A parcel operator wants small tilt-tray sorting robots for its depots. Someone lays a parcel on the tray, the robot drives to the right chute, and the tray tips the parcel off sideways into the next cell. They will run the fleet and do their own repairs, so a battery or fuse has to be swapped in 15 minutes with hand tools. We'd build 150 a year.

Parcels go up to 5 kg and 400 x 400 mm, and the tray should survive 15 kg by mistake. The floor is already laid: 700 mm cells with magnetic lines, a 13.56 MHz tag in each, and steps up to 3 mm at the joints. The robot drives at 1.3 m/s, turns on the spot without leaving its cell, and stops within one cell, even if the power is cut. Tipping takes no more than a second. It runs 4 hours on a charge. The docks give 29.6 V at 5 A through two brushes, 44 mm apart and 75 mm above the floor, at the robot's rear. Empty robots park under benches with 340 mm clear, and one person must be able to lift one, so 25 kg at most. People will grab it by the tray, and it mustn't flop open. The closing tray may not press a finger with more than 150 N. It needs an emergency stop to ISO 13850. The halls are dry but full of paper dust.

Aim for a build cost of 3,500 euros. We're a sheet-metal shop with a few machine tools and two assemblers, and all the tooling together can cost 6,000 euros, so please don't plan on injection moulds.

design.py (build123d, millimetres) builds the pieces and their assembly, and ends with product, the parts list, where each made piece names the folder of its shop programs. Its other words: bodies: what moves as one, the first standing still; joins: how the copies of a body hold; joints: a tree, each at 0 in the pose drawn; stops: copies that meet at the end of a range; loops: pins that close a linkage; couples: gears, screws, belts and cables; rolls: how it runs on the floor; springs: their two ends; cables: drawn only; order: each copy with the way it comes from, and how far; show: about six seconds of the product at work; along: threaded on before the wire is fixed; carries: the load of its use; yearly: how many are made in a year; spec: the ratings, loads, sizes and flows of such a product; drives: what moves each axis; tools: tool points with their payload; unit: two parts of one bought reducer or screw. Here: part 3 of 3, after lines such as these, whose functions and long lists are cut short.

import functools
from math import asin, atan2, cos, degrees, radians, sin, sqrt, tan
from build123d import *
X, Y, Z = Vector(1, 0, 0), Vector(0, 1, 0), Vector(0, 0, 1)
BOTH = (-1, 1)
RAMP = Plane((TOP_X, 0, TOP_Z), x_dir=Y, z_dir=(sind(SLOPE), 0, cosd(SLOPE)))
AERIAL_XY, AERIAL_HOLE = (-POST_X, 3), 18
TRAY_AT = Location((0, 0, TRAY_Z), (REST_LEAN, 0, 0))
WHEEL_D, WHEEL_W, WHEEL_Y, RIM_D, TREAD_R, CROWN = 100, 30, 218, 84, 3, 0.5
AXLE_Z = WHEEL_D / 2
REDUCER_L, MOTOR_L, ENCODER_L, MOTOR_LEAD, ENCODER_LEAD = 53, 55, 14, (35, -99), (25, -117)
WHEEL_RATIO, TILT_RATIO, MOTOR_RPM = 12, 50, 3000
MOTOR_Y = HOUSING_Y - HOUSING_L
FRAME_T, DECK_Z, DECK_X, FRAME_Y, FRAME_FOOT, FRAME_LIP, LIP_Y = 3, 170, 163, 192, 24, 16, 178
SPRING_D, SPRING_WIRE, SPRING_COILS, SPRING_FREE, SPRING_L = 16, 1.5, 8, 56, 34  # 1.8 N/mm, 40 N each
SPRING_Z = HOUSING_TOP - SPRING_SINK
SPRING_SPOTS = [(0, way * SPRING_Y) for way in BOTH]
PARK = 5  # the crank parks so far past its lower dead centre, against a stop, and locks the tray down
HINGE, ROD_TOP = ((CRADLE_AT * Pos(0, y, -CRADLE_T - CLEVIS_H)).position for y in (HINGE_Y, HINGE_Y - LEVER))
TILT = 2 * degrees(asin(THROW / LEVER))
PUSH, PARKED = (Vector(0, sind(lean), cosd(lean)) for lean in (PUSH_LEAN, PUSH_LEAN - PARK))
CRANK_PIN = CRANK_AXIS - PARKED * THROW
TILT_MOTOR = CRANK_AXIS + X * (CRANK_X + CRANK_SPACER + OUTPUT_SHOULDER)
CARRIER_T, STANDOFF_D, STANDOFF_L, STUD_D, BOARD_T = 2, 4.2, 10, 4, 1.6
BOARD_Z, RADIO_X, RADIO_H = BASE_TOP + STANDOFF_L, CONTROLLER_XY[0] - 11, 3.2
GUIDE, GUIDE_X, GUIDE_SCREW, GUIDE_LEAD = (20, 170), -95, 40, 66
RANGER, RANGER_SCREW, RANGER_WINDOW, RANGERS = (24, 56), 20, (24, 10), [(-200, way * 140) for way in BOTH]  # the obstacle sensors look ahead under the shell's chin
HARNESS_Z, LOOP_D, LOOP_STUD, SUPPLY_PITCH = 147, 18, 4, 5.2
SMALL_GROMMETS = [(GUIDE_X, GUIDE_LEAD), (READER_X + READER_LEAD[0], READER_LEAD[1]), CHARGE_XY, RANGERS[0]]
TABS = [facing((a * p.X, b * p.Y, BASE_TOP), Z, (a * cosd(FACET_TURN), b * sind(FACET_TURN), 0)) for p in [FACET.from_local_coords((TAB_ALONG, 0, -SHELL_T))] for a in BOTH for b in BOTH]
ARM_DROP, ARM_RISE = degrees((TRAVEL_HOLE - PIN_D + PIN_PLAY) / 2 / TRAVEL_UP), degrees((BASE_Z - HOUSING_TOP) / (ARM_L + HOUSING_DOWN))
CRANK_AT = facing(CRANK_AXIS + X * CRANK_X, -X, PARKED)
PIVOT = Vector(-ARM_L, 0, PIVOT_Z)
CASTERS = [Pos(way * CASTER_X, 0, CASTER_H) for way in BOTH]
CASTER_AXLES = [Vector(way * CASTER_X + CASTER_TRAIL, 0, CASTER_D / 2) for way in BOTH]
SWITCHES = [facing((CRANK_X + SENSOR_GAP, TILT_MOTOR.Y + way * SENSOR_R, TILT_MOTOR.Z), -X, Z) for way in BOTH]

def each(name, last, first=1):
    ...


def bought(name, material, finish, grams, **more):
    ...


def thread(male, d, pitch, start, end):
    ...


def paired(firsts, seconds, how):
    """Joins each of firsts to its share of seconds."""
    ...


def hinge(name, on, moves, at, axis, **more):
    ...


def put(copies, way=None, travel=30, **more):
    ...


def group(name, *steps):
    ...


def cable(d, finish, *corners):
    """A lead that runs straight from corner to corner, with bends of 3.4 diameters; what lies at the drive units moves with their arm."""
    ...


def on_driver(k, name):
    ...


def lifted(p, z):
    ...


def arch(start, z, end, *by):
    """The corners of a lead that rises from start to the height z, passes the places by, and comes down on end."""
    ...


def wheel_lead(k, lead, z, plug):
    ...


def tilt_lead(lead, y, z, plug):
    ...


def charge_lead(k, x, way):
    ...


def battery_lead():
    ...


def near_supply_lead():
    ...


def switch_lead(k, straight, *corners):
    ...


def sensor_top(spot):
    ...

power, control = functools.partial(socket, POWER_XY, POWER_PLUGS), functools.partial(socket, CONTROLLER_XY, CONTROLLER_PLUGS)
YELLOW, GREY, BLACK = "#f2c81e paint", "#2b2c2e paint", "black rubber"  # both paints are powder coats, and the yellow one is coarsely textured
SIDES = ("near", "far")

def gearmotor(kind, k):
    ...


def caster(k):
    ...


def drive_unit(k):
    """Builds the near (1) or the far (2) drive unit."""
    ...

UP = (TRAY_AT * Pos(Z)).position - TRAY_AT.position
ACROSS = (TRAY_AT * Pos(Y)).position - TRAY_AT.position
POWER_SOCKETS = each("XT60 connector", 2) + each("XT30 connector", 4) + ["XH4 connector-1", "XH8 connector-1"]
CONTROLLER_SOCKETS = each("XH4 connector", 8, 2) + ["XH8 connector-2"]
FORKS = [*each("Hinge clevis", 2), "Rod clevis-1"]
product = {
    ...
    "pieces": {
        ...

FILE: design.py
        "Panel nut": bought("panel nut M22 x 1.5", "PA6", "black plastic", 2, threads=[thread(False, 22, 1.5, 0, 4)]),
        "Aerial": bought("stub aerial 2.4 GHz, bulkhead M8 x 1", "ABS", "black plastic", 12, threads=[thread(True, 8, 1, 0, -9)]),
        "Cable loop": bought("releasable cable loop 18 on a 45 mm standoff, stud M4", "PA6", "black plastic", 2, threads=[thread(True, 4, 0.7, 0, -LOOP_STUD)]),
        "Grommet": bought("grommet 16 x 20 for 5 mm plate", "rubber", BLACK, 1.6), "Drive grommet": bought("grommet 25 x 30 for 5 mm plate", "rubber", BLACK, 2.8),
        "Ring terminal": bought("ring terminal M4, 2.5 mm2", "copper", "tin", 1.4),
        "XT60 connector": bought("XT60 connector, socket and plug, 30 A", "PA6", "yellow plastic", 7), "XT30 connector": bought("XT30 connector, socket and plug, 15 A", "PA6", "yellow plastic", 2),
        "XH4 connector": bought("JST XH connector 4 pins, socket and plug, 3 A", "PA6", "white plastic", 0.8), "XH8 connector": bought("JST XH connector 8 pins, socket and plug, 3 A", "PA6", "white plastic", 1.4),
    },
    "bodies": {
        "chassis": ["Base plate-1"],
        "drive arm": ["Drive arm-1", *[copy for name, count in (("Pivot bush", 2), ("Drive housing", 2), ("Dowel", 4), ("Housing screw", 8), ("Bearing outer ring", 4), ("Bearing cap", 2), ("Cap screw", 8),
                                                                ("Wheel reducer", 2), ("Wheel motor stator", 2), ("Wheel encoder", 2), ("Wheel motor screw", 8)) for copy in each(name, count)]],
        **{f"{side} wheel": [f"{name}-{k}" for name in ("Wheel shaft", "Wheel hub", "Tyre", "Wheel key", "Coupling key", "Wheel spacer", "End washer", "Wheel screw", "Coupling shaft hub", "Coupling spider", "Coupling motor hub", "Wheel reducer output")]
           + each("Bearing inner ring", 2 * k, 2 * k - 1) for k, side in enumerate(SIDES, 1)},
        **{f"{side} rotor": [f"Wheel motor rotor-{k}"] for k, side in enumerate(SIDES, 1)},
        "tilt rotor": ["Tilt motor rotor-1"],
        "crank": ["Crank-1", "Tilt reducer output-1", "Crank spacer-1", "End washer-3", "Crank end screw-1", "Crank set screw-1", "Crank pin-1", "Rod bearing ball-1"],
        "rod": ["Rod-1", *each("Rod bearing ring", 2)],
        "tray": ["Cradle-1", "Tray-1", "Rod bearing ball-2", *each("Cradle rib", 2), *each("Tray screw", 3), *each("Tray nut", 3), *FORKS, *each("Clevis screw", 6), *each("Hinge pin", 2), *each("Hinge clip", 2), "Rod screw-1"],
        "front fork": ["Caster fork-1"], "front caster": ["Caster wheel-1"],
        "rear fork": ["Caster fork-2"], "rear caster": ["Caster wheel-2"],
    },
    "joins": [
        *paired(each("Side panel", 2), ["Hood-1"], "weld"), *paired(each("Shell bracket", 4), 2 * each("Side panel", 2), "weld"), *paired(each("Cradle rib", 2), ["Cradle-1"], "weld"),  # TIG
        *paired(each("Shell nut", 4), each("Shell bracket", 4), "press"), *paired(each("Frame nut", 8) + each("Base nut", 12), ["Base plate-1"], "press"),
        *paired(each("Tray nut", 3), ["Cradle-1"], "press"), *paired(each("Tilt motor nut", 4), ["Tilt bracket-1"], "press"), *paired(each("Lid nut", 8), ["Hood-1"], "press"),
        *paired(each("Standoff", 10) + each("Driver stud", 6), ["Board carrier-1"], "press"),
        *paired(each("Dowel", 4), each("Drive housing", 2), "press"), *paired(each("Hinge dowel", 4), each("Hinge post", 2), "press"), *paired(each("Bearing inner ring", 4), each("Wheel shaft", 2), "press"),
        *paired(each("Hinge bush", 2), ["Hinge post-1"], "press"), ["Hinge sleeve-1", "Hinge post-2", "press"], *paired(each("Pivot bush", 2), ["Drive arm-1"], "press"),
        *paired(each("Coupling shaft hub", 2), each("Wheel shaft", 2), "clamp"), *paired(each("Coupling motor hub", 2), each("Wheel reducer output", 2), "clamp"),  # the keys carry the torque
        *paired(each("Battery pad", 2), each("Battery strap", 2), "glue"),
        *paired(each("Rod bearing ring", 2), ["Rod-1"], "glue"),  # retaining compound
        *paired(each("Wheel screw", 2), each("Wheel shaft", 2), "glue"), *paired(["Crank pin-1", "Crank set screw-1"], ["Crank-1"], "glue"), ["Crank end screw-1", "Tilt reducer output-1", "glue"],  # medium thread locker
        *paired(each("Pivot screw", 2), each("Pivot block", 2), "glue"), ["Rod screw-1", "Rod clevis-1", "glue"],  # medium thread locker
        *paired(each("Clevis screw", 6), FORKS, "glue"), *paired(each("Hinge post screw", 4), each("Hinge post", 2), "glue"),  # medium thread locker, which the other screws in tapped metal get too
        *paired(each("Hinge clip", 2), each("Hinge pin", 2), "snap"),
        *paired(POWER_SOCKETS, ["Power board-1"], "solder"), *paired(CONTROLLER_SOCKETS, ["Controller board-1"], "solder"),
    ],
    "joints": [
        # The wheels rise 5 mm, and drop as far over a hollow or when the robot is lifted. Springs and the arm's own weight press them down with 128 N, and with 117 to 139 over a step of 3 mm; the casters carry the rest.
        hinge("drive arm", "chassis", "drive arm", PIVOT, -Y, range=[-ARM_DROP, ARM_RISE]),
        *[hinge(f"{side} {part}", "drive arm", f"{side} {part}", [0, way * y, AXLE_Z], Y) for part, y in (("wheel", WHEEL_Y), ("rotor", MOTOR_Y - REDUCER_L)) for way, side in zip(BOTH, SIDES)],
        hinge("tilt crank", "chassis", "crank", CRANK_AT.position, -X, range=[0, PARK + 180]),  # from its stop, over the lower dead centre, to the upper one
        hinge("tilt rotor", "chassis", "tilt rotor", TILT_MOTOR + X * REDUCER_L, -X),
        hinge("rod", "crank", "rod", CRANK_PIN, -X),  # both ends are balls, which also let the rod lean a little
        hinge("tray tilt", "chassis", "tray", HINGE, -X, range=[-0.1, TILT]),  # the buffers give 0.4 mm as the crank passes its dead centre
        hinge("front swivel", "chassis", "front fork", CASTERS[0].position, Z), hinge("front caster", "front fork", "front caster", CASTER_AXLES[0], Y),
        hinge("rear swivel", "chassis", "rear fork", CASTERS[1].position, Z), hinge("rear caster", "rear fork", "rear caster", CASTER_AXLES[1], Y),
    ],
    "loops": [{"between": ["rod", "tray"], "at": ROD_TOP, "axis": X}],
    "stops": [{"joint": "drive arm", "at": -ARM_DROP, "between": ["Drive arm-1", "Travel screw-1"]}, {"joint": "drive arm", "at": ARM_RISE, "between": ["Drive housing-1", "Base plate-1"]},
              {"joint": "tilt crank", "at": 0, "between": ["Crank-1", "Crank stop-1"]},
              {"joint": "tray tilt", "at": 0, "between": ["Cradle-1", "Buffer-1"]}],  # the cradle lands on both buffers at once
    "couples": [*[{"follows": f"{side} rotor", "drive": f"{side} wheel", "ratio": WHEEL_RATIO, "between": [f"Wheel motor rotor-{k}", f"Wheel reducer output-{k}"], "unit": True} for k, side in enumerate(SIDES, 1)],
                {"follows": "tilt rotor", "drive": "tilt crank", "ratio": TILT_RATIO, "between": ["Tilt motor rotor-1", "Tilt reducer output-1"], "unit": True}],
    # 0.19 N m rated and 0.38 peak at the motor; the reducers pass on 85 % (12:1) and 80 % (50:1). 250 rpm on a 100 mm wheel is 1.31 m/s.
    # Over its last 45 degrees down the crank creeps, and its driver allows it 1.5 N m: the tray closes by its weight, and adds at most 70 N on a finger at the rests.
    "drives": [*[{"joint": f"{side} wheel", "by": [f"Wheel motor stator-{k}", f"Wheel motor rotor-{k}"], "rated": 1.9, "peak": 3.9, "speed": 6 * MOTOR_RPM / WHEEL_RATIO, "brake": False} for k, side in enumerate(SIDES, 1)],
               {"joint": "tilt crank", "by": ["Tilt motor stator-1", "Tilt motor rotor-1"], "rated": 7.6, "peak": 15, "speed": 6 * MOTOR_RPM / TILT_RATIO, "brake": False}],
    "tools": [{"on": "Tray-1", "at": TRAY_AT.position, "payload_kg": 5}],
    "rolls": {"along": -X, "wheels": [["near wheel", "Tyre-1"], ["far wheel", "Tyre-2"], ["front caster", "Caster wheel-1"], ["rear caster", "Caster wheel-2"]]},
    "springs": [{"copy": f"Drive spring-{k}", "from": ["drive arm", [*spot, SPRING_Z]], "to": ["chassis", [*spot, SPRING_Z + SPRING_L]]} for k, spot in enumerate(SPRING_SPOTS, 1)],
    # Rails
    #   25.6 V battery, 20 A fuse: battery lead to power board J1, through the main switch on J2.
    #   25.6 V motor rail, 9.5 A rated and 18 A peak: two 30 A relays in series, K2 and K1, then J3, J4 and J5 to the tilt, far and near drivers (6 A peak each).
    #     K1 closes first and charges the rail through 22 ohms across K2. The controller reads the rail, closes K2 once it is full, and does not start if either relay has stuck.
    #   25.6 V logic, 1 A fuse: J8 by the link to controller J1, where 12 V 1 A (sensors and the drivers' logic), 5 V 1 A and 3.3 V 0.5 A are made.
    #   29.6 V 5 A from the dock: both contacts to J6, through a 10 A fuse and a blocking diode, to the battery's side of the main switch. It charges a flat battery without the controller, and off the dock the contacts are dead.
    # Motors: each has a lead with its three phases (MR30, 15 A), and one from its encoder with the commutation tracks (XH8), to its own driver. There is no fan.
    # Braking: the back contact of K1 lays 3.3 ohms across the motor rail, into which the motors drive through their drivers' diodes. It needs no supply, and stops the loaded robot in about half a metre.
    # CAN, with 12 V: controller J2 to the three drivers in turn; guide sensor on J3, tag reader on J4, obstacle sensors on J8 (far) and J9 (near). Tilt switches on J5 (up) and J6 (down).
    # Stop button: on J7, one contact in the coil of each relay, so it cuts and brakes all three drives; the logic stays on. The fleet's stop, by radio, drops the same relays.
    # The fuse, the programming header and the plugs of battery, main switch and stop button lie under the hatch; the last two are plugged in there once the shell is down.
    # Each lead is drawn as one round cable with all its cores, and is tied to the loops that it passes
    "cables": [
        cable(7, "red rubber", *battery_lead()),
        cable(6, "red rubber", *switch_lead(1, 21, lifted(power("J2"), HARNESS_Z), power("J2"))),
        cable(4, "yellow rubber", *switch_lead(0, 20, (160, 96, 128), (110, 96, 128), lifted(power("J7"), 128), power("J7"))),
        cable(3, "red rubber", *charge_lead(0, 202, -1)), cable(3, BLACK, *charge_lead(1, 206, 1)),
        *[cable(5, "red rubber", *arch(power(plug), HARNESS_Z + SUPPLY_PITCH * (k - 1), on_driver(2 - k, "supply"))) for k, plug in enumerate(("J3", "J4"))], cable(5, "red rubber", *near_supply_lead()),
        cable(6, BLACK, *wheel_lead(0, MOTOR_LEAD, 147, "motor")), cable(4, "grey rubber", *wheel_lead(0, ENCODER_LEAD, 147, "encoder")),
        cable(6, BLACK, *wheel_lead(1, MOTOR_LEAD, 147, "motor")), cable(4, "grey rubber", *wheel_lead(1, ENCODER_LEAD, 155, "encoder")),
        cable(6, BLACK, *tilt_lead(MOTOR_LEAD, 99, HARNESS_Z, "motor")), cable(4, "grey rubber", *tilt_lead(ENCODER_LEAD, 105, HARNESS_Z, "encoder")),
        cable(4.5, "grey rubber", *arch(power("J8"), 131, control("J1"), (-16, 104), (-50, 50))),
        cable(3, "violet rubber", *arch(control("J2"), 137, on_driver(0, "CAN in"), (-176, 108))),
        *[cable(3, "violet rubber", *arch(on_driver(k, "CAN out"), 137, on_driver(k + 1, "CAN in"))) for k in (0, 1)],
        cable(4, "violet rubber", *arch(sensor_top(SMALL_GROMMETS[0]), 133, control("J3"))),
        cable(4, "violet rubber", *arch(sensor_top(SMALL_GROMMETS[1]), HARNESS_Z - 2, control("J4"), (70, -42), (-125, -42))),
        cable(4, "violet rubber", *arch(sensor_top(RANGERS[0]), 129, control("J9"))),
        cable(4, "violet rubber", *arch(sensor_top(RANGERS[1]), 64, Vector(GUIDE_X - 4, GUIDE_LEAD - 2, 127))[:-1], *arch(Vector(GUIDE_X - 4, GUIDE_LEAD - 2, 0), 127, control("J8"))[1:]),
        cable(3, "grey rubber", *arch((SWITCHES[0] * Pos(9, 0, -32)).position, 160, control("J5"), (37, -21), (-100, -30))),
        cable(3, "grey rubber", *arch((SWITCHES[1] * Pos(9, 0, -32)).position, 162, control("J6"), (39, 93), (-10, 93))),
        cable(2, BLACK, (*AERIAL_XY, DECK_Z - 9), (*AERIAL_XY, 140), (RADIO_X, AERIAL_XY[1], 120), (RADIO_X, AERIAL_XY[1], BOARD_Z + BOARD_T + RADIO_H)),  # on the radio module's own U.FL socket
    ],
    "order": [
        put("Base plate-1"), put(each("Frame nut", 8) + each("Base nut", 12, 9), -Z, 10), put(each("Base nut", 8), Z, 10), put(each("Grommet", 4) + each("Drive grommet", 2), Z, 12),
        group("axle", put("Drive arm-1"), put("Pivot bush-1", Y, 10), put("Pivot bush-2", -Y, 10),
              drive_unit(1), put("@drive 1", X, 40), drive_unit(2), put("@drive 2", X, 40), put(each("Housing screw", 8), -X, 20),
              put(each("Pivot block", 2), Z, 70), *[put([f"Pivot screw-{k}", f"Travel screw-{k}"], Y * way, 25) for k, way in enumerate(BOTH, 1)]),
        put("@axle", -Z, 40), put(each("Pivot block screw", 4), Z, 20),
        put(each("Drive spring", 2), Z), put(each("Spring cup", 2), Z), put(each("Cup screw", 4), Z, 15),
        put(each("Caster spacer", 8), -Z), put(caster(1), -Z), put(caster(2), -Z), put(each("Caster screw", 8), -Z, 40),
        put(each("Sensor hanger", 8), -Z), put(["Guide sensor-1", "Tag reader-1", *each("Obstacle sensor", 2)], -Z), put(each("Sensor screw", 8), -Z, 75),
        group("contacts", put("Contact block-1"), put(each("Charging contact", 2), -Z), put(each("Ring terminal", 2), -Z, 10), put(each("Contact washer", 2), -Z, 10), put(each("Contact screw", 2), -Z, 15)),
        put("@contacts", X, 45), put(each("Contact block screw", 2), Z, 20),
        group("tilt drive", put("Tilt bracket-1"), put(each("Tilt motor nut", 4), -X, 10), put("Crank stop-1", -X, 15), put("Crank stop nut-1", X, 12), put(gearmotor("Tilt", 1), X), put(each("Tilt motor screw", 4), X, 20),
              put("Crank spacer-1", -X, 20), put("Crank-1", -X, 20), put("End washer-3", -X, 10), put("Crank end screw-1", -X, 15), put("Crank set screw-1", PARKED, 12),
              group("rod", put("Rod-1"), *[put([f"Rod bearing ring-{k}", f"Rod bearing ball-{k}"], -X, 12) for k in (1, 2)]), put("@rod", -X, 20), put("Crank pin-1", -X)),
        put("@tilt drive", Z), put(each("Tilt bracket screw", 4), Z, 15),
        *[step for k in (1, 2) for step in (group(f"switch {k}", put(f"Tilt switch-{k}"), put(f"Tilt switch nut-{k}", -X, 15)), put(f"@switch {k}", X, 15))],  # each switch is screwed into the bracket to its gap, then its lock nut is tightened to 2 N m
        group("electronics", put("Board carrier-1"), put(each("Standoff", 10) + each("Driver stud", 6), -Z, 15), put(each("Motor driver", 3), Z, 15), put(each("Driver nut", 6), Z, 12),
              group("power", put("Power board-1"), put(POWER_SOCKETS, Z, 10)), group("controller", put("Controller board-1"), put(CONTROLLER_SOCKETS, Z, 10)),
              put("@power", Z, 15), put("@controller", Z, 15), put(each("Board screw", 10), Z, 10)),
        put("@electronics", Z, 110), put(each("Carrier screw", 4), Z, 15), put(each("Cable loop", 4), Z, 10), put("Battery holder-1", Z),
        group("frame", put("Upper frame-1"), put(each("Rest post", 2), Z), put(each("Rest screw", 2), -Z, 15), put(each("Rest head", 2), Z, 15),
              *[step for k in (1, 2) for step in (group(f"buffer {k}", put(f"Buffer-{k}"), put(f"Buffer nut-{k}", -Z, 20)), put(f"@buffer {k}", Z, 20))],
              group("post 1", put("Hinge post-1"), put("Hinge bush-1", -X, 10), put("Hinge bush-2", X, 10), put(each("Hinge dowel", 2), -Z, 12)), put("@post 1", Z),
              group("post 2", put("Hinge post-2"), put("Hinge sleeve-1", X, 12), put(each("Hinge dowel", 4, 3), -Z, 12)), put("@post 2", Z),
              put(each("Hinge post screw", 4), -Z, 15), put("Aerial-1", Z, 15), put("Aerial nut-1", -Z, 12)),
        put("@frame", Z, 170), put(each("Frame screw", 8), Z, 15),
        put("Battery-1", Z, 90),
        *[step for k in (1, 2) for step in (group(f"strap {k}", put(f"Battery strap-{k}"), put(f"Battery pad-{k}", -Z, 80)), put(f"@strap {k}", Z, 90))], put(each("Strap screw", 4), Z, 15),
        group("shell", put("Hood-1"), put(each("Lid nut", 8), -Z, 10), put("Side panel-1", -Y), put("Side panel-2", Y),
              *[step for k in range(1, 5) for step in (group(f"bracket {k}", put(f"Shell bracket-{k}"), put(f"Shell nut-{k}", Z, 10)), put(f"@bracket {k}", -Plane(TABS[k - 1]).x_dir))],
              put(["Stop button-1", "Main switch-1"], RAMP.z_dir, 45), put(each("Panel nut", 2), -RAMP.z_dir, 45)),
        put("@shell", Z, 230), put(each("Shell screw", 4), -Z, 15),
        *[put(f"Lid-{k}", path=[X * 2.4 * way, Z * 32, X * 30 * way + Z * 50]) for k, way in enumerate(BOTH, 1)], put(each("Lid screw", 8), Z, 12),  # the lids close round the rod, and hold it up for its fork
        group("cradle", put("Cradle-1"), put(each("Tray nut", 3), -UP, 10), put(each("Cradle rib", 2), -UP), put(FORKS, -UP), put(each("Clevis screw", 6), UP, 15)),
        put("@cradle", UP, 40), put("Hinge pin-1", path=[X * 35, Y * 90]), put("Hinge pin-2", path=[X * -35, Y * 90]), put(each("Hinge clip", 2), ACROSS, 40), put("Rod screw-1", -X, 200),
        put("Tray-1", UP), put(each("Tray screw", 3), UP, 20),
    ],
    "show": [{"move": {"roll": 700}, "seconds": 1.6}, {"move": {"tilt crank": PARK + 180}, "seconds": 1.2}, {"move": {"tilt crank": 0}, "seconds": 1.2}, {"move": {"roll": 1400}, "seconds": 1.8}],
    "carries": [{"on": ["Tray-1"], "newtons": 150}],  # three times the rated parcel
    "spec": {"grams": 20000, "size": [570, None, 300], "volts": 25.6, "watts": 235, "run_hours": 4,
             "work": [{"drive": "tilt crank", "by": "motor", "out": "tray tilt", "travel": 42, "newtons": 15000, "rated": 7600}]},
}
